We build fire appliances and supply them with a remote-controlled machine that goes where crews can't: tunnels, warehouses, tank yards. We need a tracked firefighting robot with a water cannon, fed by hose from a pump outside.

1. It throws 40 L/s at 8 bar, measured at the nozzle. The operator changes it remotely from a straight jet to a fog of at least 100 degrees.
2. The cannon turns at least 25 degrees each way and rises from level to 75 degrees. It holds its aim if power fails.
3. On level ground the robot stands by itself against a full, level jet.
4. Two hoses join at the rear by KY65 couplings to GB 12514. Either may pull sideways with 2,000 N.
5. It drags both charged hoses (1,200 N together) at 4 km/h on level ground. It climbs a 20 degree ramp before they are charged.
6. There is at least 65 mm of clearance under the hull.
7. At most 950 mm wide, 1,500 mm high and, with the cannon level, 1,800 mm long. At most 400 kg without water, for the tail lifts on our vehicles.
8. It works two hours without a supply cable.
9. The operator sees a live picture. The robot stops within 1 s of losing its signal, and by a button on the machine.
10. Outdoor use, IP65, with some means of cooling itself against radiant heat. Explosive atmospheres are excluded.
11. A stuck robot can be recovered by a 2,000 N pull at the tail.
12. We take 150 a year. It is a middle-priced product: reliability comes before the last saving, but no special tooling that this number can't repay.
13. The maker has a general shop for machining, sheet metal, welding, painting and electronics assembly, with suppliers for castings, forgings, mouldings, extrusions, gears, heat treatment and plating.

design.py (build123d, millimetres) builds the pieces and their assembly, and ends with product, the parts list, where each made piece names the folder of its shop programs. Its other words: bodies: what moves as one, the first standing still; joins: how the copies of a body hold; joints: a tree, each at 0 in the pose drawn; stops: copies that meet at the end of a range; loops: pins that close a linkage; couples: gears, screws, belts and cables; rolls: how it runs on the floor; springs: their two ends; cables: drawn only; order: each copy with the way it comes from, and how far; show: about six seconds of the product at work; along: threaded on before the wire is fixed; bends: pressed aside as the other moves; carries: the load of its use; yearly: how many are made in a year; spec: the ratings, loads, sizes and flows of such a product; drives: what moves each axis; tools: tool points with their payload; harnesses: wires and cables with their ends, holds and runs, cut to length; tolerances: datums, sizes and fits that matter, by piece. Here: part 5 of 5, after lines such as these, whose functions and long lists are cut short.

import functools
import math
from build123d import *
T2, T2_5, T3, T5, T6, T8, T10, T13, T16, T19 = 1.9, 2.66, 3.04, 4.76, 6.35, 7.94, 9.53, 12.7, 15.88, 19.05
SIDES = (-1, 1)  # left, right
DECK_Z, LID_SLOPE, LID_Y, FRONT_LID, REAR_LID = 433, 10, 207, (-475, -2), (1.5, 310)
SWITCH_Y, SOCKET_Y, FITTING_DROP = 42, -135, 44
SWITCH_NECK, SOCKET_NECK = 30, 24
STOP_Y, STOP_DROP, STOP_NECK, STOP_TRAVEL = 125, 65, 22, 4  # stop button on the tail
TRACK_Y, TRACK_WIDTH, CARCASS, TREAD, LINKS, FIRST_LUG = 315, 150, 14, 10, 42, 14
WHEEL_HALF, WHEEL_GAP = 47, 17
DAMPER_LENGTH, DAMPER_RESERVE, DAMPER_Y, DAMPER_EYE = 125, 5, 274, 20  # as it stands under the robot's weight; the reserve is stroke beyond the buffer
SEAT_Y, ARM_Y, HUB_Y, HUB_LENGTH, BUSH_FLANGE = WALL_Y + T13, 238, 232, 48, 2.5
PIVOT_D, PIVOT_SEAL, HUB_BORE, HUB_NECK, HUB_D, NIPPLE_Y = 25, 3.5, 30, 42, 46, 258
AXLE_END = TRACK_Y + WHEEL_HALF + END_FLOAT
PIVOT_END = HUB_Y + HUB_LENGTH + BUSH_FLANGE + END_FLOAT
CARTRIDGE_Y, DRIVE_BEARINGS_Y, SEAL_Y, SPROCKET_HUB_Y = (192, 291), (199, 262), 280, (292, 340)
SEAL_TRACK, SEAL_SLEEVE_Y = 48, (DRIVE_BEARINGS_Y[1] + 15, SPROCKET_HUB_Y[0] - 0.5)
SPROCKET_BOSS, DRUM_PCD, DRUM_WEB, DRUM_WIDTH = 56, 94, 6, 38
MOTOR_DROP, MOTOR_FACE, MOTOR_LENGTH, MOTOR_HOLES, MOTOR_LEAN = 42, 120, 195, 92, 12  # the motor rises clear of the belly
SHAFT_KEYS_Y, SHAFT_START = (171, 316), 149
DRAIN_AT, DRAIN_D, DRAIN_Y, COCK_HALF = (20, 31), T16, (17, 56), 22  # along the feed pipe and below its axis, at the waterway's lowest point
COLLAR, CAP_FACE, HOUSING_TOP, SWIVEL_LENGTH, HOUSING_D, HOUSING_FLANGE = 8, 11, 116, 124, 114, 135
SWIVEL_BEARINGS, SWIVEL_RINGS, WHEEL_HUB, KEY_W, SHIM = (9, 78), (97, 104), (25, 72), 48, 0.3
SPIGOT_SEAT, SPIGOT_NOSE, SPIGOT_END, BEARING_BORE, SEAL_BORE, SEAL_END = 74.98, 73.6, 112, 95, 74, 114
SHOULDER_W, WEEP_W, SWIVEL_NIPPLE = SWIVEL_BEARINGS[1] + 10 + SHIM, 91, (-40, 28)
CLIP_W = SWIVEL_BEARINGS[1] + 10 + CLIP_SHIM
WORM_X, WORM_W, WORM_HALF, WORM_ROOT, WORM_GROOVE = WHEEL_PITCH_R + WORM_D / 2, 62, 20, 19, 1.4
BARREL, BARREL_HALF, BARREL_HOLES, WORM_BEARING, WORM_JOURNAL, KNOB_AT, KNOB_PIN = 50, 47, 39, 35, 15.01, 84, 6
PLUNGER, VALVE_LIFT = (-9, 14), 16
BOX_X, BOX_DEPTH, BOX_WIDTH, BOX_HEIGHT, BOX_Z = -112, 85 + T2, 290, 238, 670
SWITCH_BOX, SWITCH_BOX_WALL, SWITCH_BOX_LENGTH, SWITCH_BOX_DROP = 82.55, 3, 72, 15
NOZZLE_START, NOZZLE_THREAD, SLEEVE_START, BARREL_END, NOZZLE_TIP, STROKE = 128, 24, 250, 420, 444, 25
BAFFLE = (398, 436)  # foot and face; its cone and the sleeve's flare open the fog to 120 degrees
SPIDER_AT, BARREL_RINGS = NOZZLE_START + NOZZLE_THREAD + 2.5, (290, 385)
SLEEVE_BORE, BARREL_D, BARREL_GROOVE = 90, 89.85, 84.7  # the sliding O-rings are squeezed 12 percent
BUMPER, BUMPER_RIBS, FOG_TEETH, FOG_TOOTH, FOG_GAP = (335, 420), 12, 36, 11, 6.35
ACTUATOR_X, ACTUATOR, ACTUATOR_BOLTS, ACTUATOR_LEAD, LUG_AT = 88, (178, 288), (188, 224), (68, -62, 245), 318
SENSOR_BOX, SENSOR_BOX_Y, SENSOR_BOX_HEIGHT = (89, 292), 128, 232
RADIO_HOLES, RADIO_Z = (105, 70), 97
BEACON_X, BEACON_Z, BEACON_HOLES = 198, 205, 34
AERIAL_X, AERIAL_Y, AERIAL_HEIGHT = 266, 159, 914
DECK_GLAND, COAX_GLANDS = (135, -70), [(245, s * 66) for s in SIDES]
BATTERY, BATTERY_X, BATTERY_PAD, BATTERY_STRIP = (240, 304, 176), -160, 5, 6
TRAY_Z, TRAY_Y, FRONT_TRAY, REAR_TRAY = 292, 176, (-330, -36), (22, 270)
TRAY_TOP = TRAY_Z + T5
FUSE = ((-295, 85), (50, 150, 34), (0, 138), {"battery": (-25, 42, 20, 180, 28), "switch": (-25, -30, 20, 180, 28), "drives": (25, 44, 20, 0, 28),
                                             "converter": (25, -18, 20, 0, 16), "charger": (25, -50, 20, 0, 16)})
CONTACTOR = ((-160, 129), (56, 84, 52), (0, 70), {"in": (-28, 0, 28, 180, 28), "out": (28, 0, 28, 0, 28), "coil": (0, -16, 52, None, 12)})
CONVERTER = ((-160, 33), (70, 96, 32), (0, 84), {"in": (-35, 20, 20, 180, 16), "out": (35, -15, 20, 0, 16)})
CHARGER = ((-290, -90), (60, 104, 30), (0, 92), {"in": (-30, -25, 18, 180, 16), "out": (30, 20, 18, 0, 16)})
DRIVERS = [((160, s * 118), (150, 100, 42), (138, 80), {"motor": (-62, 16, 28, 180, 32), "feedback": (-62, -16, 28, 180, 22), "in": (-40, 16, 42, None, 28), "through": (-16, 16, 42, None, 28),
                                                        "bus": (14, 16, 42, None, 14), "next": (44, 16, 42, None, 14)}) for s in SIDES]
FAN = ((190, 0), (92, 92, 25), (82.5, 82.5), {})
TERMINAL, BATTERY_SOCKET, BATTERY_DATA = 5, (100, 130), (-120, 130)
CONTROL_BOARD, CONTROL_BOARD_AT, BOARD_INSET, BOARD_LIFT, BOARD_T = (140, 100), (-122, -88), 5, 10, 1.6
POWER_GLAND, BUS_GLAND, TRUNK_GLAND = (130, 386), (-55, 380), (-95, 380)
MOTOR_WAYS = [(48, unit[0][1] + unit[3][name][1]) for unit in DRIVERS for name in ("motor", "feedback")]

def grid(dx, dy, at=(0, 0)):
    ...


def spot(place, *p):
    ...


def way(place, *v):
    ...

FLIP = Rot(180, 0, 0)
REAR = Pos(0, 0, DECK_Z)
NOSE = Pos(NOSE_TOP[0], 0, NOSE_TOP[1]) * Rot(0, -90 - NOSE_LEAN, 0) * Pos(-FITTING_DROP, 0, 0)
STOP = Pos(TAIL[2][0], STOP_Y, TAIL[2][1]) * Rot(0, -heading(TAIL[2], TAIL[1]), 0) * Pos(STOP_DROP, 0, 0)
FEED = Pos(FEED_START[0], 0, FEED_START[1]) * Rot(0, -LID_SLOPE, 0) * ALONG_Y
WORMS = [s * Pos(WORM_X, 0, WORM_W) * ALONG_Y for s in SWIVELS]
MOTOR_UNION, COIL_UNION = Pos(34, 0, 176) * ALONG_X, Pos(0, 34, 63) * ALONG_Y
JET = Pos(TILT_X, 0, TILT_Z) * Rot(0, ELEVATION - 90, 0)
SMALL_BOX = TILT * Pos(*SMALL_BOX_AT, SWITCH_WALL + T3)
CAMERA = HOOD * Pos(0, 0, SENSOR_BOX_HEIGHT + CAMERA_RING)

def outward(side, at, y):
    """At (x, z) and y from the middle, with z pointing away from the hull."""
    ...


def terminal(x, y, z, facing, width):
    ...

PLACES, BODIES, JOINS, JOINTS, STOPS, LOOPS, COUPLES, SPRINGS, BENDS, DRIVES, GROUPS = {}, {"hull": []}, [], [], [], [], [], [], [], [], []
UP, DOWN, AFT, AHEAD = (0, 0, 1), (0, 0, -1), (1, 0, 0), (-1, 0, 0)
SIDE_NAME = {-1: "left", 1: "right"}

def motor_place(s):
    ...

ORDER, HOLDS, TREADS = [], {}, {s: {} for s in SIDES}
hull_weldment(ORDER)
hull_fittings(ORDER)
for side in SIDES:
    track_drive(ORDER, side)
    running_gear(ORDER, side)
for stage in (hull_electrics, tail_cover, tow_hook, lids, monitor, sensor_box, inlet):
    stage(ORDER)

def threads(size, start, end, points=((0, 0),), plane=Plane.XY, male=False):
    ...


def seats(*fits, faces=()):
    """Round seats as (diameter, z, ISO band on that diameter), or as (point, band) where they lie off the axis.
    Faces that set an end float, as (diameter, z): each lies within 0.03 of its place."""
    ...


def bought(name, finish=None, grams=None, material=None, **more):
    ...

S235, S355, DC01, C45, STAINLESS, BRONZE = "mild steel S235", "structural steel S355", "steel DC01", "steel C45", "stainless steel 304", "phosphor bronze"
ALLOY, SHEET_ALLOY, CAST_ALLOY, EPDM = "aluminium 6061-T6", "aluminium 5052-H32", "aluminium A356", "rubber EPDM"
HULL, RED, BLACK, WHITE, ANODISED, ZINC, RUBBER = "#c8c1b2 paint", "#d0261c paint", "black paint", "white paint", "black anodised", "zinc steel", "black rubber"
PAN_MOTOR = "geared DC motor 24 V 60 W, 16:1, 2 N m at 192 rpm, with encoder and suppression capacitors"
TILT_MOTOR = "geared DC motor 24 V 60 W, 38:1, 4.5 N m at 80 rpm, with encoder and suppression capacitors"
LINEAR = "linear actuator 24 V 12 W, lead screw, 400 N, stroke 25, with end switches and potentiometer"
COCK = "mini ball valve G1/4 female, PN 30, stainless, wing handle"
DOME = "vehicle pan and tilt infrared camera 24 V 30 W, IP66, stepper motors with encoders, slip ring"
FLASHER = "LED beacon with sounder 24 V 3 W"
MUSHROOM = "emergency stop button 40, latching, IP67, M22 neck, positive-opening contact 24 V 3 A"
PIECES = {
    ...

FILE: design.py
    "Drain cock plug": bought(COCK, "black plastic", 15),
    "Vent plug": bought("hexagon head pipe plug M10x1", "stainless steel", 16, STAINLESS, threads=threads((10, 1), 0, -12, male=True)),
    "Sump plug": bought("hexagon socket pipe plug DIN 906 M10x1", "stainless steel", 4, STAINLESS, threads=threads((10, 1), 0, -8, male=True)),
    "Pan gearmotor": bought(PAN_MOTOR, BLACK, 1150),
    "Pan gearmotor shaft": bought(PAN_MOTOR, "steel", 50),
    "Tilt gearmotor": bought(TILT_MOTOR, BLACK, 1200),
    "Tilt gearmotor shaft": bought(TILT_MOTOR, "steel", 50),
    "Hand knob": bought("star knob, 46 across, bore 10", "black plastic", 35, "PA6-GF30"),
    "Knob pin": bought("spring pin ISO 8752 3 x 20", "stainless steel", 1),
    "Nozzle actuator": bought(LINEAR, BLACK, 520),
    "Nozzle actuator rod": bought(LINEAR, "stainless steel", 70, threads=threads(6, LUG_AT - T16 / 2, LUG_AT - T16 / 2 - 14)),
    "Proximity switch": bought("inductive proximity switch M12x1, NPN, 10 to 30 V", "nickel", 25, threads=threads((12, 1), 5, 45, male=True)),
    "Switch nut": bought("ISO4035 M12x1"),
    "Trip dog": bought("hexagon standoff M5 x 30, male-female", ZINC, 11, threads=threads(5, 0, -6, male=True)),
    "Camera base": bought(DOME, WHITE, 2200, CAST_ALLOY),
    "Camera yoke": bought(DOME, WHITE, 2000, CAST_ALLOY),
    "Camera ball": bought(DOME, WHITE, 1800, CAST_ALLOY),
    "Camera window": bought(DOME, "#1c1414 plastic", 40, "glass"),
    "Beacon": bought(FLASHER, "stainless steel", 260, threads=threads(4, -37, -27, grid(BEACON_HOLES, 0), Plane.XZ)),
    "Beacon lens": bought(FLASHER, "#b01020 plastic", 25, "PC"),
    "Whip aerial": bought("whip aerial 433 MHz on an M16 bulkhead base, SMA socket", "stainless steel", 190, threads=threads((16, 1.5), 0, -14, male=True)),
    "Video aerial": bought("rod aerial 1.4 GHz on an M16 bulkhead base, SMA socket", "black plastic", 90, threads=threads((16, 1.5), 0, -14, male=True)),
    "Data radio": bought("serial data radio 433 MHz, 24 V 6 W, IP67, outside aerial", "aluminium", 260, threads=threads(4, 0, 9, grid(*RADIO_HOLES))),
    "Video transmitter": bought("COFDM video transmitter 1.4 GHz, 24 V 10 W, IP67, outside aerial", "aluminium", 320, threads=threads(4, 0, 9, grid(*RADIO_HOLES))),
    "Battery": bought("lithium-ion battery 48 V 60 Ah with protection circuit (BMS), thermistors and isolated RS-485, steel case with two handles", "#2a4d8f paint", 24000),
    "Main fuse": bought("electronic fuse box 60 V with return bus bar: 70 A drives, 10 A converter, 15 A charging; latching, reset by switching off", "black plastic", 260),
    "Contactor": bought("sealed two-pole DC contactor 100 A with precharge, coil 24 V", "black plastic", 330),
    "Converter": bought("isolated DC converter 48 V to 24 V 15 A, current limited", "aluminium", 520),
    "Charging unit": bought("charge controller 54.6 V 12 A with blocking diode and fuse", "aluminium", 260),
    "Motor driver": bought("brushless servo driver 48 V 40 A, 100 A peak, isolated RS-485, brake output", BLACK, 900),
    "Fan": bought("fan 92 x 25, 24 V 3 W", "black plastic", 100),
    "Main switch": bought("sealed key battery switch 60 V 100 A, M30 neck", "stainless steel", 240, threads=threads((SWITCH_NECK, 1.5), 0, -20, male=True) + threads((SWITCH_NECK, 1.5), 8, 22, male=True)),

    "Main switch nut": bought("lock nut M30x1.5", "stainless steel", 16, threads=threads((SWITCH_NECK, 1.5), 0, 5)),
    "Main switch cap": bought("screw cap M30x1.5 with tether", "chrome", 90, threads=threads((SWITCH_NECK, 1.5), 8, 22)),
    "Charging socket": bought("sealed charging socket, 2 poles 60 V 25 A, M24 neck", "stainless steel", 110, threads=threads((SOCKET_NECK, 1.5), 0, -20, male=True) + threads((SOCKET_NECK, 1.5), 8, 22, male=True)),
    "Charging socket nut": bought("lock nut M24x1.5", "stainless steel", 13, threads=threads((SOCKET_NECK, 1.5), 0, 5)),
    "Charging socket cap": bought("screw cap M24x1.5 with tether", "chrome", 60, threads=threads((SOCKET_NECK, 1.5), 8, 22)),
    "Stop button": bought(MUSHROOM, "yellow plastic", 60, threads=threads((STOP_NECK, 1), 0, -16, male=True)),
    "Stop button head": bought(MUSHROOM, "red plastic", 18),
    "Stop button nut": bought("lock nut M22x1", "nickel", 8, threads=threads((STOP_NECK, 1), 0, 4)),
    "Breather": bought("sintered breather vent M12x1.5, IP67", BLACK, 12, threads=threads((12, 1.5), 0, -8, male=True)),
    "Blanking plug": bought("blanking plug M20x1.5", "nickel", 22, threads=threads((20, 1.5), 0, -8, male=True)),
    "Gland M12": bought("flameproof cable gland M12x1.5", "nickel", 16, threads=threads((12, 1.5), 0, -8, male=True)),
    "Gland M16": bought("barrier gland M16x1.5, with its sealing compound", "nickel", 28, threads=threads((16, 1.5), 0, -8, male=True)),
    "Gland M16, small seal": bought("barrier gland M16x1.5 for loose wires, with its sealing compound", "nickel", 29, threads=threads((16, 1.5), 0, -8, male=True)),
    "Gland M16, for conduit": bought("sealed union M16x1.5 for stainless-braided flexible conduit", "nickel", 30, threads=threads((16, 1.5), 0, -8, male=True)),
    "Gland M20": bought("barrier gland M20x1.5, with its sealing compound", "nickel", 42, threads=threads((20, 1.5), 0, -8, male=True)),
    "Gland M20, for conduit": bought("sealed union M20x1.5 for stainless-braided flexible conduit", "nickel", 45, threads=threads((20, 1.5), 0, -8, male=True)),
    "Gland nut M12": bought("gland lock nut M12x1.5", "nickel", 2, threads=threads((12, 1.5), 0, 3)),
    "Gland nut M16": bought("gland lock nut M16x1.5", "nickel", 3, threads=threads((16, 1.5), 0, 3)),
    "Gland nut M20": bought("gland lock nut M20x1.5", "nickel", 5, threads=threads((20, 1.5), 0, 3)),
    "Tie mount": bought("self-adhesive cable tie mount 19 x 19", "black plastic", 1, "PA6"),
    "Tie bridge": bought("weld-on cable tie bridge 20 x 8", RED, 2, DC01),
    "Tray grommet": bought("rubber grommet 24 x 20", RUBBER, 2, EPDM),
    "Board standoff": bought("hexagon standoff M3 x 10, male-female", "nickel", 2, threads=threads(3, 0, -4.5, male=True) + threads(3, BOARD_LIFT, 2)),
    "Clinch standoff": bought("self-clinching standoff M3 x 12, flush head", ZINC, 2, threads=threads(3, T2 + BOARD_LIFT, 0)),
    "Monitor box spacer": bought("hexagon spacer M4 x 85", ZINC, 26, threads=threads(4, 0, 14) + threads(4, BOX_DEPTH - T2, BOX_DEPTH - T2 - 14)),
    "Switch box spacer": bought("hexagon spacer M4 x 72", ZINC, 22, threads=threads(4, 0, 14) + threads(4, SWITCH_BOX_LENGTH, SWITCH_BOX_LENGTH - 14)),
    "Camera spacer": bought("round spacer 5.3 x 10 x 25", "stainless steel", 11),
    "Idler washer": bought("hardened washer 13 x 24 x 4", ZINC, 10),
    "Idler bolt, thread lock": bought("ISO4762 M12x35", "black zinc flake"),
    "Idler guide screw, thread lock": bought("flat-headed socket shoulder screw, shoulder 10 x 20, M8", "stainless steel", 29, STAINLESS, threads=threads(8, 0, -12, male=True)),
    "Jack screw": bought("ISO4017 M10x50", "stainless steel"),
    "Jack nut": bought("ISO4035 M10", "stainless steel"),
    "Post stud": bought("ROD M12x30"),
    "Inlet stud": bought("ROD M8x40", "stainless steel"),
    "Inlet nut": bought("ISO4032 M8", "stainless steel"),
    "Foot bolt": bought("ISO4017 M16x40", "black zinc flake"),
    "Foot washer": bought("ISO7089 M16", "black zinc flake"),
    "Clamp stud": bought("ROD M12x110", "stainless steel"),
    "Clamp nut, thread lock": bought("ISO4032 M12", "stainless steel"),
    "Clamp washer": bought("ISO7089 M12", "stainless steel"),
    "Clamp liner": bought("self-adhesive pipe clamp lining 18 x 3, cut to 143", RUBBER, 9, EPDM),
    "Tail stud": bought("weld stud ISO 13918 PT M6 x 16", "stainless steel", 3.5, STAINLESS, threads=threads(6, 1.5, 16, male=True)),
    "Tail spacer": bought("spacer ring 8.2 x 14 x 2", "stainless steel", 1.6, STAINLESS),
    "Tail washer": bought("ISO7089 M6", "stainless steel"),
    "Tail nut, thread lock": bought("DIN1587 M6", "stainless steel"),
    "Hook bolt": bought("hexagon bolt ISO 4014 M12 x 55, plain shank", "stainless steel", 64, STAINLESS, threads=threads(12, -25, -55, male=True)),
    "Hook nut": bought("ISO7040 M12", "stainless steel"),
    "Hook spring washer": bought("DIN137 M12", "stainless steel"),
    "Latch pin": bought("ISO2338 4x24", "stainless steel"),
    "Latch spring": bought("compression spring 1 x 8, 2.1 N/mm, free length 36", "stainless steel", 2, "stainless spring steel 301"),
    "Axle washer": bought("washer DIN 440 9 x 28 x 3", ZINC, 13),
    "Sprocket washer": bought("washer DIN 440 13.5 x 44 x 4", ZINC, 43),
    "Seal washer M12": bought("bonded seal washer 12.7 x 18 x 1", "stainless steel", 0.9),
    "Damper screw, thread lock": bought("socket cap screw M6 x 12 with captive large washer, ISO 10644", "stainless steel", 8, STAINLESS, threads=threads(6, 0, -10.4, male=True)),
    "Sealing screw M4x10, thread lock": bought("button head screw M4 x 10 with captive bonded seal", "stainless steel", 1.6, STAINLESS, threads=threads(4, 0, -9, male=True)),
    "Sealing screw M4x16, thread lock": bought("button head screw M4 x 16 with captive bonded seal", "stainless steel", 2.2, STAINLESS, threads=threads(4, 0, -15, male=True)),
    "Sealing screw M5x10, thread lock": bought("socket cap screw M5 x 10 with captive bonded seal", "stainless steel", 3.5, STAINLESS, threads=threads(5, 0, -9, male=True)),
    "Sealing screw M6x45, thread lock": bought("socket cap screw M6 x 45 with captive bonded seal", "stainless steel", 13, STAINLESS, threads=threads(6, 0, -44, male=True)),
    "Lock nut M5": bought("ISO7040 M5", "stainless steel"),
    "Lid spacer": bought("ISO7089 M10", "stainless steel"),
    "Clinch nut": bought("CLINCH M5"),
    "Lid screw": bought("ISO7380 M8x20", "stainless steel"),
    "Cover screw M4x10, thread lock": bought("ISO7380 M4x10", "stainless steel"),
    "Cover screw M5x8, thread lock": bought("ISO7380 M5x8", "stainless steel"),
    "Cover screw M5x10, thread lock": bought("ISO7380 M5x10", "stainless steel"),
    "Cover screw M5x12, thread lock": bought("ISO7380 M5x12", "stainless steel"),
    "Screw M3x6, thread lock": bought("ISO4762 M3x6", "stainless steel"),
    "Screw M4x10, thread lock": bought("ISO4762 M4x10", "stainless steel"),
    "Screw M4x12, thread lock": bought("ISO4762 M4x12", "stainless steel"),
    "Screw M4x30, thread lock": bought("ISO4762 M4x30", "stainless steel"),
    "Screw M5x8, thread lock": bought("ISO4762 M5x8", "stainless steel"),
    "Screw M5x10, thread lock": bought("ISO4762 M5x10", "stainless steel"),
    "Screw M5x12, thread lock": bought("ISO4762 M5x12", "stainless steel"),
    "Screw M5x16, thread lock": bought("ISO4762 M5x16", "stainless steel"),
    "Screw M5x40": bought("ISO4762 M5x40", "stainless steel"),
    "Screw M5x45, thread lock": bought("ISO4762 M5x45", "stainless steel"),
    "Screw M5x50": bought("ISO4762 M5x50", "stainless steel"),
    "Screw M6x16, thread lock": bought("ISO4762 M6x16", "stainless steel"),
    "Screw M6x25, thread lock": bought("ISO4762 M6x25", "stainless steel"),
    "Screw M8x16, thread lock": bought("ISO4762 M8x16", "stainless steel"),
    "Screw M8x25, thread lock": bought("ISO4762 M8x25", "stainless steel"),
    "Screw M8x50, thread lock": bought("ISO4762 M8x50", "stainless steel"),
    "Screw M10x20, thread lock": bought("ISO4762 M10x20"),
    "Screw M12x25, thread lock": bought("ISO4762 M12x25"),
}

# ---------------------------------------------------------------- wiring
# 48 V, 63 A: battery > 70 A fuse > main switch > contactor > both motor drivers, each set to draw half of that at most. Its return is -BAT.
# 24 V, 5.5 A (+24V_AIM): 7.5 A fuse > stop relay on the control board > the bridges of pan, tilt and nozzle, which have no other supply.
#   The coils of contactor and stop relay are fed through the stop button, a watchdog's MOSFET and the controller's. Both drop, the brakes fall in and the worms lock, when the
#   button is struck, 0.2 s after the controller hangs, on the remote's stop command, or after 0.5 s without signal. After a stop the remote must arm them again.
#   The relay alone also drops if the monitor board doesn't answer for 0.2 s. The controller reads its contact back, and doesn't arm if that has welded.
# 54.6 V, 12 A: charging socket > charging unit > 15 A fuse > battery. The BMS reports charge and temperature by "Battery data".
# 24 V, 8.5 A, 9.7 A with all motors starting: 10 A fuse > isolated 15 A converter > control board, with a fuse each for the monitor's motors, its logic and curtain valve (1.1 A),
#   camera (2 A), data radio (1.1 A), video and fan (1.1 A), beacon (0.5 A) and stop circuit (1.1 A). Its return GND meets -BAT nowhere: the RS-485 ports of drivers and BMS are isolated.
#   No fuse is ever changed: those on 48 V are electronic, those on the boards are PTCs, and all reset when the main switch on the nose is turned off.
# Data: four RS-485 lines, each with its own transceiver, so that a short on one leaves the others running. Battery > control board > both drivers is one line inside the hull;
# monitor, camera and data radio have a screened twisted pair each.
# 5 V, 0.2 A: a converter on each board, for its controller, RS-485 driver, encoders and potentiometer.
# Tilt sensor: a chip on the control board, which tells the monitor board how low it may aim.
# Track motors, with their encoders and brakes: motor drivers, by "Left motor", "Left feedback" and the same on the right.
# Pan and tilt motors with encoders, nozzle actuator with potentiometer: a DRV8871 each on the monitor board, by "Pan motor", "Tilt motor", "Nozzle".
# Limit switches: inputs of the monitor board, by "Pan switches" and "Tilt switches". Curtain valve: a MOSFET there, by "Valve".
# Contactor, fan, beacon: MOSFETs on the control board, by "Contactor coil", "Drive bus" and "Deck". Camera and radios: by "Trunk" and "Deck". Stop button: by "Drive bus".
HARNESSES = []
FREE = {  # free lengths from end to hold to end, run by run
    "Battery lead": [150], "Switch loop": [84], "Charging in": [88], "Charging out": [140], "Converter in": [59], "Converter out": [110], "Contactor coil": [100, 100],
    "Contactor feed": [65], "Drive supply": [148, 145], "Supply link": [285], "Battery data": [150, 145], "Drive bus": [112, 75, 140, 110, 135, 130, 160], "Bus link": [285],
    "Left motor": [310], "Left feedback": [305], "Right motor": [310], "Right feedback": [305], "Trunk": [108, 145, 44], "Deck": [325, 90, 190, 285, 160, 170, 285], "Video": [130],
    "Left aerial": [155, 240], "Right aerial": [155, 240], "Monitor feed": [175, 410, 70], "Pan motor": [135, 135, 120], "Tilt motor": [210, 105, 180],
    "Valve": [155, 220], "Nozzle": [125, 140, 95, 510], "Pan switches": [180, 140, 75, 60, 80], "Tilt switches": [130, 165, 495, 45, 65, 75],
}


def lead(on, place, by="lead", **more):
    return {"on": on, "by": by, "at": spot(place), "out": way(place), "row": way(place, 0, 1, 0), **more}


def port(on, unit, name, by="ferrule", poles=2, **more):
    one = unit[3][name]
    return lead(on, Pos(*unit[0], TRAY_TOP) * terminal(*one) * Pos(0, 0, TERMINAL), by, **({"pitch": round(0.9 * one[4] / poles, 1)} if by == "ferrule" else {}), **more)


def header(board, ref, **more):
    return {"board": f"{board} board-1", "ref": ref, **more}


def strands(size, nets, a="a", b="b", first=1):
    """One wire for each (net, colour, amps), from pin `first` onward at end a to pin 1 onward at end b."""
    return [[net, f"{a}.{first + k}", f"{b}.{k + 1}", f"{size} {colour}", amps] for k, (net, colour, amps) in enumerate(nets)]


def cable(kind, d, nets, first=1):
    return [{"kind": kind, "d": d, "from": "a", "to": "b", "cores": [[net, str(k), str(k), colour, amps] for k, (net, colour, amps) in enumerate(nets, first)]}]


def supply(net, amps, back="GND"):
    return [(net, "red", amps), (back, "black", amps)]


def harness(name, after, ends, runs=(("a", "b"),), holds=None, **content):
    """A run lists ends, holds and the points that it is led through, and may end in {"cover": ...}."""
    lengths, laid, holds = iter(FREE.get(name, ())), [], dict(holds or {})
    for run in runs:
        *stops, words = run if isinstance(run[-1], dict) else (*run, {})
        holds.update({stop: HOLDS[stop] for stop in stops if isinstance(stop, str) and stop in HOLDS})
        laid.append({"via": [*(x for stop in stops[:-1] for x in ([stop, next(lengths, 0)] if isinstance(stop, str) else [stop])), stops[-1]], **words})
    HARNESSES.append({"name": name, "after": after, "ends": ends, "holds": holds, "runs": laid, **content})


def link(name, after, a, b, *through, **content):
    run = ("a", *(x for x in through if not isinstance(x, dict)), "b", *(x for x in through if isinstance(x, dict)))
    harness(name, after, {"a": a, "b": b}, [run], **content)


TRAYS_IN = "Screw M6x16, thread lock-%d" % len(PLACES["Screw M6x16, thread lock"])
SLEEVE, TWISTED, THREADED = {"cover": "braid"}, {"cover": "twisted"}, {"fitted_in_place": True}
CONDUIT, THIN_CONDUIT = {"cover": "grey conduit 10"}, {"cover": "grey conduit 8"}  # flexible steel under a stainless braid, over every lead that faces the fire
RS485 = [("BUS_A", "yellow", 0.05), ("BUS_B", "green", 0.05)]
MONITOR_PAIR = "3x0.34 screened PTFE flex cable, twisted pair and drain wire", 3.4


def hull_wiring():
    after, heavy, (left, right) = TRAYS_IN, "10 mm2 silicone", DRIVERS
    fuse, battery = functools.partial(port, "Main fuse-1", FUSE), PLACES["Battery"][0] * terminal(-BATTERY[0] / 2 - TERMINAL, *BATTERY_SOCKET, 180, 0)
    traction = functools.partial(supply, back="-BAT")
    back_of = lambda name, by, pitch: lead(f"{name}-1", PLACES[name][0] * FLIP * Pos(0, 0, 34), by, pitch=pitch)
    link("Battery lead", after, lead("Battery-1", battery, "SB175"), fuse("battery"), (-385, 115, 282), wires=strands("16 mm2 silicone", traction("+BAT", 63)))
    link("Switch loop", after, fuse("switch"), back_of("Main switch", "ferrule", 13), wires=strands(heavy, [("+FUSED", "red", 63), ("+48V", "red", 63)]))
    link("Charging in", after, back_of("Charging socket", "ferrule", 8), port("Charging unit-1", CHARGER, "in"), wires=strands("2.5 mm2", traction("+CHARGE", 12)))
    link("Charging out", after, port("Charging unit-1", CHARGER, "out"), fuse("charger"), (-225, -18, 317), wires=strands("2.5 mm2", traction("+BAT", 12)))
    link("Converter in", after, fuse("converter"), port("Converter-1", CONVERTER, "in"), wires=strands("1.5 mm2", traction("+48V", 4.8)))
    link("Converter out", after, port("Converter-1", CONVERTER, "out"), header("Control", "J1"), (-90, -10, 349), wires=strands("AWG16", supply("+24V", 8.5)))
    link("Contactor coil", after, header("Control", "J4"), port("Contactor-1", CONTACTOR, "coil", "JST XH 2"), "coil tie", TWISTED, wires=strands("AWG22", supply("COIL_FEED", 0.3, "COIL")))
    link("Contactor feed", after, fuse("drives"), port("Contactor-1", CONTACTOR, "in"), wires=strands(heavy, traction("+48V", 63)))
    link("Drive supply", after, port("Contactor-1", CONTACTOR, "out"), port("Motor driver-2", right, "in"), "power", SLEEVE, wires=strands(heavy, traction("+DRIVE", 63)))
    link("Supply link", after, port("Motor driver-2", right, "through"), port("Motor driver-1", left, "through"), (144, 16, 389), SLEEVE, wires=strands(heavy, traction("+DRIVE", 32)))
    bus, data = [*RS485, ("BUS_GND", "black", 0.05)], PLACES["Battery"][0] * terminal(-BATTERY[0] / 2 - TERMINAL, *BATTERY_DATA, 180, 0)
    link("Battery data", after, header("Control", "J5"), lead("Battery-1", data, "M8 3"), (-225, -140, 330), "battery tie", (-362, -145, 275), cables=cable("3x0.14 twisted cable", 3.6, bus))
    harness("Drive bus", after, {"a": header("Control", "J3", **THREADED), "b": port("Motor driver-1", left, "bus", "JST XH 3", keyed="white housing"),
                                 "fan": lead("Fan-1", Pos(*FAN[0], TRAY_TOP) * terminal(-46, -30, 18, 180, 0)), "stop": lead("Stop button-1", STOP * FLIP * Pos(0, 0, 36), "ferrule", pitch=10)},
            [("a", "bus", "fork", {"cover": "sleeve"}), ("fork", "b", TWISTED), ("fork", "fan", TWISTED), ("fork", "driver tie", "stop tie", (258, 85, 312), "stop", TWISTED)],
            {"fork": {"at": [70, *BUS_GLAND], "along": AFT}},
            cables=cable("3x0.14 twisted cable", 3.6, bus),
            wires=[*strands("AWG22 silicone", supply("+24V_AUX", 0.13, "FAN"), b="fan", first=4),
                   *strands("AWG22 silicone", [("+24V_STOP", "orange", 0.3), ("COIL_FEED", "orange", 0.3)], b="stop", first=6)])
    link("Bus link", after, *(port(f"Motor driver-{k + 1}", unit, "next", "JST XH 3", keyed="red housing") for k, unit in enumerate(DRIVERS)), (204, 16, 384), TWISTED, wires=strands("AWG22", bus))
    feedback = [*supply("+5V", 0.15), *((net, colour, 0.02) for net, colour in (("DATA+", "white"), ("DATA-", "brown"), ("TEMP", "grey"), ("TEMP_GND", "pink"))),
                ("BRAKE+", "blue", 0.6), ("BRAKE-", "violet", 0.6)]
    for k, (s, unit) in enumerate(zip(SIDES, DRIVERS), 1):
        tail = lambda name: lead(f"Drive motor-{k}", motor_place(s) * Pos(22, unit[3][name][1], MOTOR_LENGTH))
        ways = [(*at, TRAY_Z) for at in MOTOR_WAYS[2 * k - 2:2 * k]]
        link(f"{SIDE_NAME[s].title()} motor", after, tail("motor"), port(f"Motor driver-{k}", unit, "motor", poles=3), ways[0], SLEEVE,
             wires=strands("6 mm2 silicone", [("U", "yellow", 32), ("V", "green", 32), ("W", "blue", 32)]))
        link(f"{SIDE_NAME[s].title()} feedback", after, tail("feedback"), port(f"Motor driver-{k}", unit, "feedback", "Micro-Fit 2x4"), (85, ways[1][1], 245), ways[1],
             cables=cable("8x0.14 screened cable", 5.4, feedback))


def data_pair(leg):
    return [(f"{leg}_A", "yellow", 0.05), (f"{leg}_B", "green", 0.05), ("GND", "grey", 0.01)]  # the third is the screen's drain wire


def deck_wiring():  # the sensor box is a drained splash cover: each round plug in it seals on one jacket, and the Deutsch pair on each wire
    late, radio_top = {"after": "@sensor box"}, lambda x, s: Pos(x, s * (SENSOR_BOX_Y - T3 - 13), DECK_Z + RADIO_Z + 42) * Rot(0, 0, 90)
    power = {"monitor": [*supply("+24V_AIM", 6), ("+24V_MON", "orange", 0.6)], "camera": supply("+24V_CAM", 1.3), "radio": supply("+24V_RADIO", 0.25),
             "video": supply("+24V_AUX", 0.4), "beacon": supply("+24V_BEACON", 0.13, "BEACON")}
    data = {"monitor": data_pair("MON"), "camera": data_pair("CAM"), "radio": data_pair("RADIO")}
    pins = list(enumerate([(end, *net) for group in (power, data) for end, nets in group.items() for net in nets], 1))
    split = sum(map(len, power.values()))
    trunk = lambda kind, d, some: {"kind": kind, "d": d, "from": "a", "to": "b", "cores": [[net, str(k), str(k), colour + " 0.75 mm2" * (amps > 2), amps] for k, (_, net, colour, amps) in some]}
    cores = lambda end: [[net, str(k), str(pin), colour, amps] for pin, (k, (_, net, colour, amps)) in enumerate((one for one in pins if one[1][0] == end), 1)]
    branch = lambda end, kind, d, first=0: {"kind": kind, "d": d, "from": "a", "to": end, "cores": cores(end)[first:]}
    pair = lambda s, mate: {"by": "Mini-Fit 2x10", "at": DECK_PLUG, "out": (0, s, 0), "row": AFT, "mates": mate}
    link("Trunk", TRAYS_IN, header("Control", "J2", **THREADED), pair(-1, "Deck.a"), "trunk", (58, -92, 345), "trunk tie",
         cables=[trunk("11x0.25 silicone cable", 7.6, pins[:split]), trunk("9x0.14 screened cable, three twisted pairs, each with its drain wire", 5.6, pins[split:])])
    harness("Deck", "Video aerial-1", {  # it is sealed into the rear lid on the bench; its loop lets the lid stand 200 off while the pair is plugged
        "a": {**pair(1, "Trunk.b"), "after": "@rear lid", **THREADED}, "monitor": {"by": "Deutsch 6", "at": FEED_PLUG, "out": (0, 1, 0), "mates": "Monitor feed.b"},
        "radio": lead("Data radio-1", radio_top(178, -1), "M12 5", **late), "video": lead("Video transmitter-1", radio_top(160, 1), "M12 4", **late),
        "camera": lead("Camera base-1", CAMERA * Pos(0, -11, 0) * FLIP, "M12 8", **late),
        "beacon": lead("Beacon-1", outward(-1, (BEACON_X, DECK_Z + BEACON_Z), SENSOR_BOX_Y) * FLIP, "M8 4", **late)},
        [("a", (52, 72, 340), (72, 70, 392), (108, 35, 375), (118, -25, 356), "lid", "fork", SLEEVE), ("fork", (156, -91, 642), "radio"), ("fork", (150, -20, 630), (158, 85, 640), "video"),
         ("fork", (163, -42, 585), "camera"), ("fork", (165, -58, 610), (192, -68, 636), "beacon"), ("fork", (134, -30, 606), (126, 45, 622), (122, 62, 592), "monitor", SLEEVE)],
        {"fork": {"at": [*DECK_GLAND, 525], "along": UP}},
        wires=[[net, f"a.{k}", f"monitor.{pin}", f"AWG{18 if amps > 2 else 20} PTFE {colour}", amps] for net, k, pin, colour, amps in cores("monitor")[:3]],
        cables=[branch("monitor", *MONITOR_PAIR, 3), *(branch(end, "5x0.25 screened PUR cable, two twisted pairs and drain wire", 5) for end in ("camera", "radio")),
                *(branch(end, "2x0.34 PUR cable", 4.2) for end in ("video", "beacon"))])
    link("Video", "@sensor box", lead("Camera base-1", CAMERA * Pos(0, 12, 0) * FLIP, "TNC"), lead("Video transmitter-1", radio_top(198, 1), "TNC"), (194, 62, 628),
         cables=[{"kind": "RG179 coax, 75 ohm, with sealed plugs", "d": 2.6, "from": "a", "to": "b"}])
    for s, radio, aerial in zip(SIDES, ("Data radio-1", "Video transmitter-1"), ("Whip aerial-1", "Video aerial-1")):
        link(f"{SIDE_NAME[s].title()} aerial", "Video aerial-1", lead(aerial, REAR * Pos(AERIAL_X, s * AERIAL_Y, -14) * FLIP, "SMA"), lead(radio, radio_top(236, s), "SMA", **late, **THREADED),
             (255, s * 112, 375), f"{SIDE_NAME[s]} coax", (243, s * 66, 580), (240, s * 88, 615), cables=[{"kind": "RG316 coax", "d": 3, "from": "a", "to": "b"}])


def monitor_wiring():
    after, board = "@monitor box", functools.partial(header, "Monitor", **THREADED)
    link("Monitor feed", after, board("J1"), {"by": "Deutsch 6", "at": FEED_PLUG, "out": (0, -1, 0), "mates": "Deck.monitor", "after": "@gland hatch", **THREADED},
         (-60, -124, 640), "box feed", (-86, -136, 475), (-52, -124, 440), (-16, -100, 482), (12, -80, 556), "hatch",
         wires=[*strands("AWG18 PTFE", supply("+24V>+24V_AIM", 6)), ["+24V_MON", "a.3", "b.3", "AWG20 PTFE orange", 0.6]], cables=cable(*MONITOR_PAIR, data_pair("MON"), 4))
    outside(CONDUIT, "box feed", "hatch")
    for k, (name, outer) in enumerate((("pan", (-80, 205, 618)), ("tilt", (-205, 105, 550)))):
        nets = [*supply(f"{name.upper()}_A", 2.5, f"{name.upper()}_B"), ("+5V", "brown", 0.03), ("GND", "blue", 0.03), (f"{name.upper()}_ENC_A", "white", 0.01), (f"{name.upper()}_ENC_B", "grey", 0.01)]
        link(f"{name.title()} motor", after, board(f"J{k + 2}", keyed=f"label {name}"), lead(f"{name.title()} gearmotor-1", WORMS[k] * Pos(0, 0, BARREL_HALF) * MOTOR_UNION),
             f"{name} motor tie", f"{name} motor", outer, cables=cable("6x0.34 silicone cable", 6, nets))
        outside(THIN_CONDUIT, f"{name} motor", "b", {})
    link("Valve", after, board("J5"), lead("Curtain valve coil-1", PLACES["Curtain valve coil"][0] * COIL_UNION), (-55, 70, 740), "valve", (-92, 222, 790),
         cables=cable("2x0.34 silicone cable", 5.5, supply("+24V_SW", 0.4, "VALVE")))
    outside(THIN_CONDUIT, "valve", "b", {})
    link("Nozzle", after, board("J4"), lead("Nozzle actuator-1", JET * terminal(*ACTUATOR_LEAD, 180, 0)), (-62, 50, 668), "nozzle", "nozzle tie", (-280, 50, 640), "cover",
         (-350, -10, 690), (-404, -60, 708), (-470, -60, 728), (-498, -60, 859),
         cables=cable("5x0.34 silicone cable", 6, [*supply("JET_A", 0.5, "JET_B"), ("+5V", "brown", 0.01), ("GND", "blue", 0.01), ("JET_POT", "white", 0.01)]))
    outside(CONDUIT, "cover", "b", {})
    for k, (name, run, fork) in enumerate((("pan", ("a", (-48, 25, 700), "pan switches", (-185, 62, 650), "pan tie", "fork", SLEEVE), {"at": [-272, 44, 660], "along": (-0.6, -0.8, 0)}),
                                           ("tilt", ("a", "tilt tie", (-65, 128, 610), "tilt switches", (-344, 156, 536), (-443, 150, 573), (-482, 150, 629), "switch box", "fork"),
                                            {"at": spot(SMALL_BOX, -18, 5, 38), "along": UP}))):
        switches = {f"s{n}": lead(f"Proximity switch-{2 * k + n}", PLACES["Proximity switch"][2 * k + n - 1] * Pos(0, 0, 45)) for n in (1, 2)}
        harness(f"{name.title()} switches", after, {"a": board(f"J{k + 6}", keyed=f"label {name}"), **switches}, [run, *(("fork", s) for s in switches)], {"fork": fork},
                wires=[w for n in (1, 2) for w in strands("AWG26 silicone", [("+24V_SW", "brown", 0.02), ("GND", "blue", 0.02), (f"{name.upper()}_END{n}", "black", 0.01)], b=f"s{n}", first=3 * n - 2)])
    outside(CONDUIT, "tilt switches", "switch box")


def outside(cover, start, end, before=SLEEVE):
    """Covers one stretch of the last harness's first run."""
    via, runs = HARNESSES[-1]["runs"][0]["via"], HARNESSES[-1]["runs"]
    a, b = via.index(start), via.index(end)
    runs[:1] = [run for run in ({"via": via[:a + 1], **before}, {"via": via[a:b + 1], **cover}, {"via": via[b:]}) if len(run["via"]) > 1]


FEED_PLUG, DECK_PLUG = (122, -20, 576), (66, 10, TRAY_TOP + 8)
for stage in (hull_wiring, deck_wiring, monitor_wiring):
    stage()

TETHERS = [{"d": 2, "finish": "stainless steel", "through": [["hull", spot(NOSE, *at), way(NOSE, *heads)] for at, heads in (
    ((-5, y, 33), (-1, 0, 0.4)), ((-62, y, 44), (-0.4, 0, -1)), ((-0.65 * neck, y - 0.65 * neck, 6), (1, 0, -0.6)))]}
    for y, neck in ((SWITCH_Y, SWITCH_NECK), (SOCKET_Y, SOCKET_NECK))]

product = {
    "name": "Tracked firefighting robot with water monitor",
    "yearly": 150,
    "pieces": {name: entry if "bought" in entry else {"folder": name.lower().replace(" ", "_"), **entry} for name, entry in PIECES.items()},
    "bodies": BODIES,
    "joins": JOINS,
    "joints": JOINTS,
    "stops": STOPS,
    "loops": LOOPS,
    "couples": COUPLES,
    "springs": SPRINGS,
    "bends": BENDS,
    "drives": DRIVES,
    "rolls": {"along": [-1, 0, 0], "wheels": [["left sprocket", "Sprocket-1"], ["right sprocket", "Sprocket-2"]]},  # the tracks lie between sprockets and floor
    "tools": [{"on": "Baffle-1", "at": spot(JET, 0, 0, BAFFLE[1]), "payload_kg": 1.5}],  # the water in the nozzle
    "carries": [{"on": ["Nozzle body-1"], "newtons": 1600, "way": way(JET, *DOWN)}],  # recoil of 40 L/s at 8 bar
    "tolerances": {
        "Drive shaft": seats(*((40.01, y + 7, "js6") for y in DRIVE_BEARINGS_Y), (39.94, SEAL_Y + 4, "h8"), *((34.95, y, "js7") for y in SHAFT_KEYS_Y)),
        "Seal sleeve": {"general": "ISO 2768-mK", "features": [{"at": [-d / 2, 0, SEAL_Y + 4], "size": band, "ra": 0.4} for d, band in ((SEAL_TRACK, "h8"), (40, "H7"))]},
        "Cartridge": seats((68, SEAT_Y, "H7"), (62, SEAL_Y, "H8")),
        "Flamepath sleeve": seats((67.94, ARM_Y, "js7"), (46.3, ARM_Y, "H8")),
        "Sprocket": seats((35, TRACK_Y, "H7"), *((SPROCKET_BOSS - 0.1, TRACK_Y + s * (WHEEL_GAP + 3), "h8") for s in SIDES)),
        "Sprocket drum": seats((SPROCKET_BOSS, WHEEL_GAP + 3, "H8")),
        "Pivot hub": seats((HUB_BORE, ARM_Y, "H7"), faces=[(36, HUB_Y), (36, HUB_Y + HUB_LENGTH)]),
        "Pivot pin": seats((PIVOT_D - 0.07, ARM_Y, "js7"), (19.94, SEAT_Y, "h8"), faces=[(32, HUB_Y - BUSH_FLANGE), (18, PIVOT_END)]),
        **{name: seats((11.94, DAMPER_Y, "h8")) for name in ("Seat pin", "Arm pin")},
        **{name: seats((19.97, TRACK_Y, "js7"), faces=[(24, TRACK_Y - WHEEL_HALF), (14, AXLE_END)]) for name in ("Wheel axle", "Idler axle")},
        "Swivel spigot": seats((SPIGOT_SEAT, KEY_W, "js6"), (SPIGOT_NOSE, SPIGOT_END - 2, "h8"), faces=[(78, SWIVEL_BEARINGS[0]), (73.5, CLIP_W + 2.5)]),
        "Swivel spacer": seats(faces=[(78, 0), (78, 6)]),
        "Swivel housing": seats((103, CAP_FACE + 4, "H7"), (BEARING_BORE, SHOULDER_W - 5, "H7"), (SEAL_BORE, SWIVEL_RINGS[1], "H8"), ([WORM_X + 16, WORM_BEARING + 4, WORM_W], "H7")),
        "Swivel cap": seats((BEARING_BORE, SWIVEL_BEARINGS[0] + 5, "H7"), (102.94, CAP_FACE + 4, "js7")),
        "Worm": seats(*((WORM_JOURNAL, s * (WORM_BEARING + 4), "js6") for s in SIDES)),
        "Nozzle body": seats((BARREL_D, BUMPER[0], "h8"), *((BARREL_GROOVE, s + 2, "js8") for s in BARREL_RINGS)),
        "Nozzle sleeve": seats((SLEEVE_BORE, BARREL_RINGS[0], "H8")),
        "Worm wheel": seats((75.05, KEY_W, "H7"), faces=[(82, w) for w in WHEEL_HUB]),
        **{name: seats(*((46.98, s * (WHEEL_HALF - 7), "JS7") for s in SIDES), faces=[(44, s * (WHEEL_HALF - 14)) for s in SIDES]) for name in ("Road wheel", "Idler")},
    },
    "harnesses": HARNESSES,
    "cables": TETHERS,
    "order": GROUPS + ORDER,
    "spec": {
        "grams": 333000,
        "volts": 48, "watts": 1200, "run_hours": 2, "ip": 65, "use": "vehicle, outdoor, wet",
        "flows": [{"of": "water", "bar": 8, "in": spot(PLACES["Hose coupling"][0], 0, 0, 50), "out": spot(JET, 42, 0, BARREL_END + 2)},
                  {"of": "water", "bar": 8, "in": spot(PLACES["Hose coupling"][1], 0, 0, 50), "out": spot(PLACES["Curtain head"][0], 0, 0, 150),
                   "open": {"curtain valve": VALVE_LIFT}, "shut": {"curtain valve": 0}},
                  {"of": "water", "bar": 8, "in": spot(FEED), "out": spot(PLACES["Drain cock"][0], COCK_HALF - 4, 0, 0), "open": {"drain cock": 90}, "shut": {"drain cock": 0}}],
        "loads": [{"on": "Tow hook-1", "newtons": 2000, "way": [1, 0, 0]}, {"on": "Hose coupling-1", "newtons": 2000, "way": [0, -1, 0]}, {"in": "Feed pipe-1", "bar": 8}],
    },
    "show": [
        {"move": {"roll": 500, "camera pan": -50}, "seconds": 1.5},
        {"move": {"monitor tilt": -40, "camera tilt": 20, "camera pan": -17, "curtain valve": VALVE_LIFT}, "seconds": 1.2},
        {"move": {"monitor pan": 30, "camera pan": 13, "nozzle sleeve": STROKE}, "seconds": 1},
        {"move": {"monitor pan": -30, "camera pan": -47}, "seconds": 1.4},
        {"move": {"monitor pan": 0, "monitor tilt": 20, "camera tilt": 55, "camera pan": 0, "nozzle sleeve": 0}, "seconds": 1.4},
    ],
}
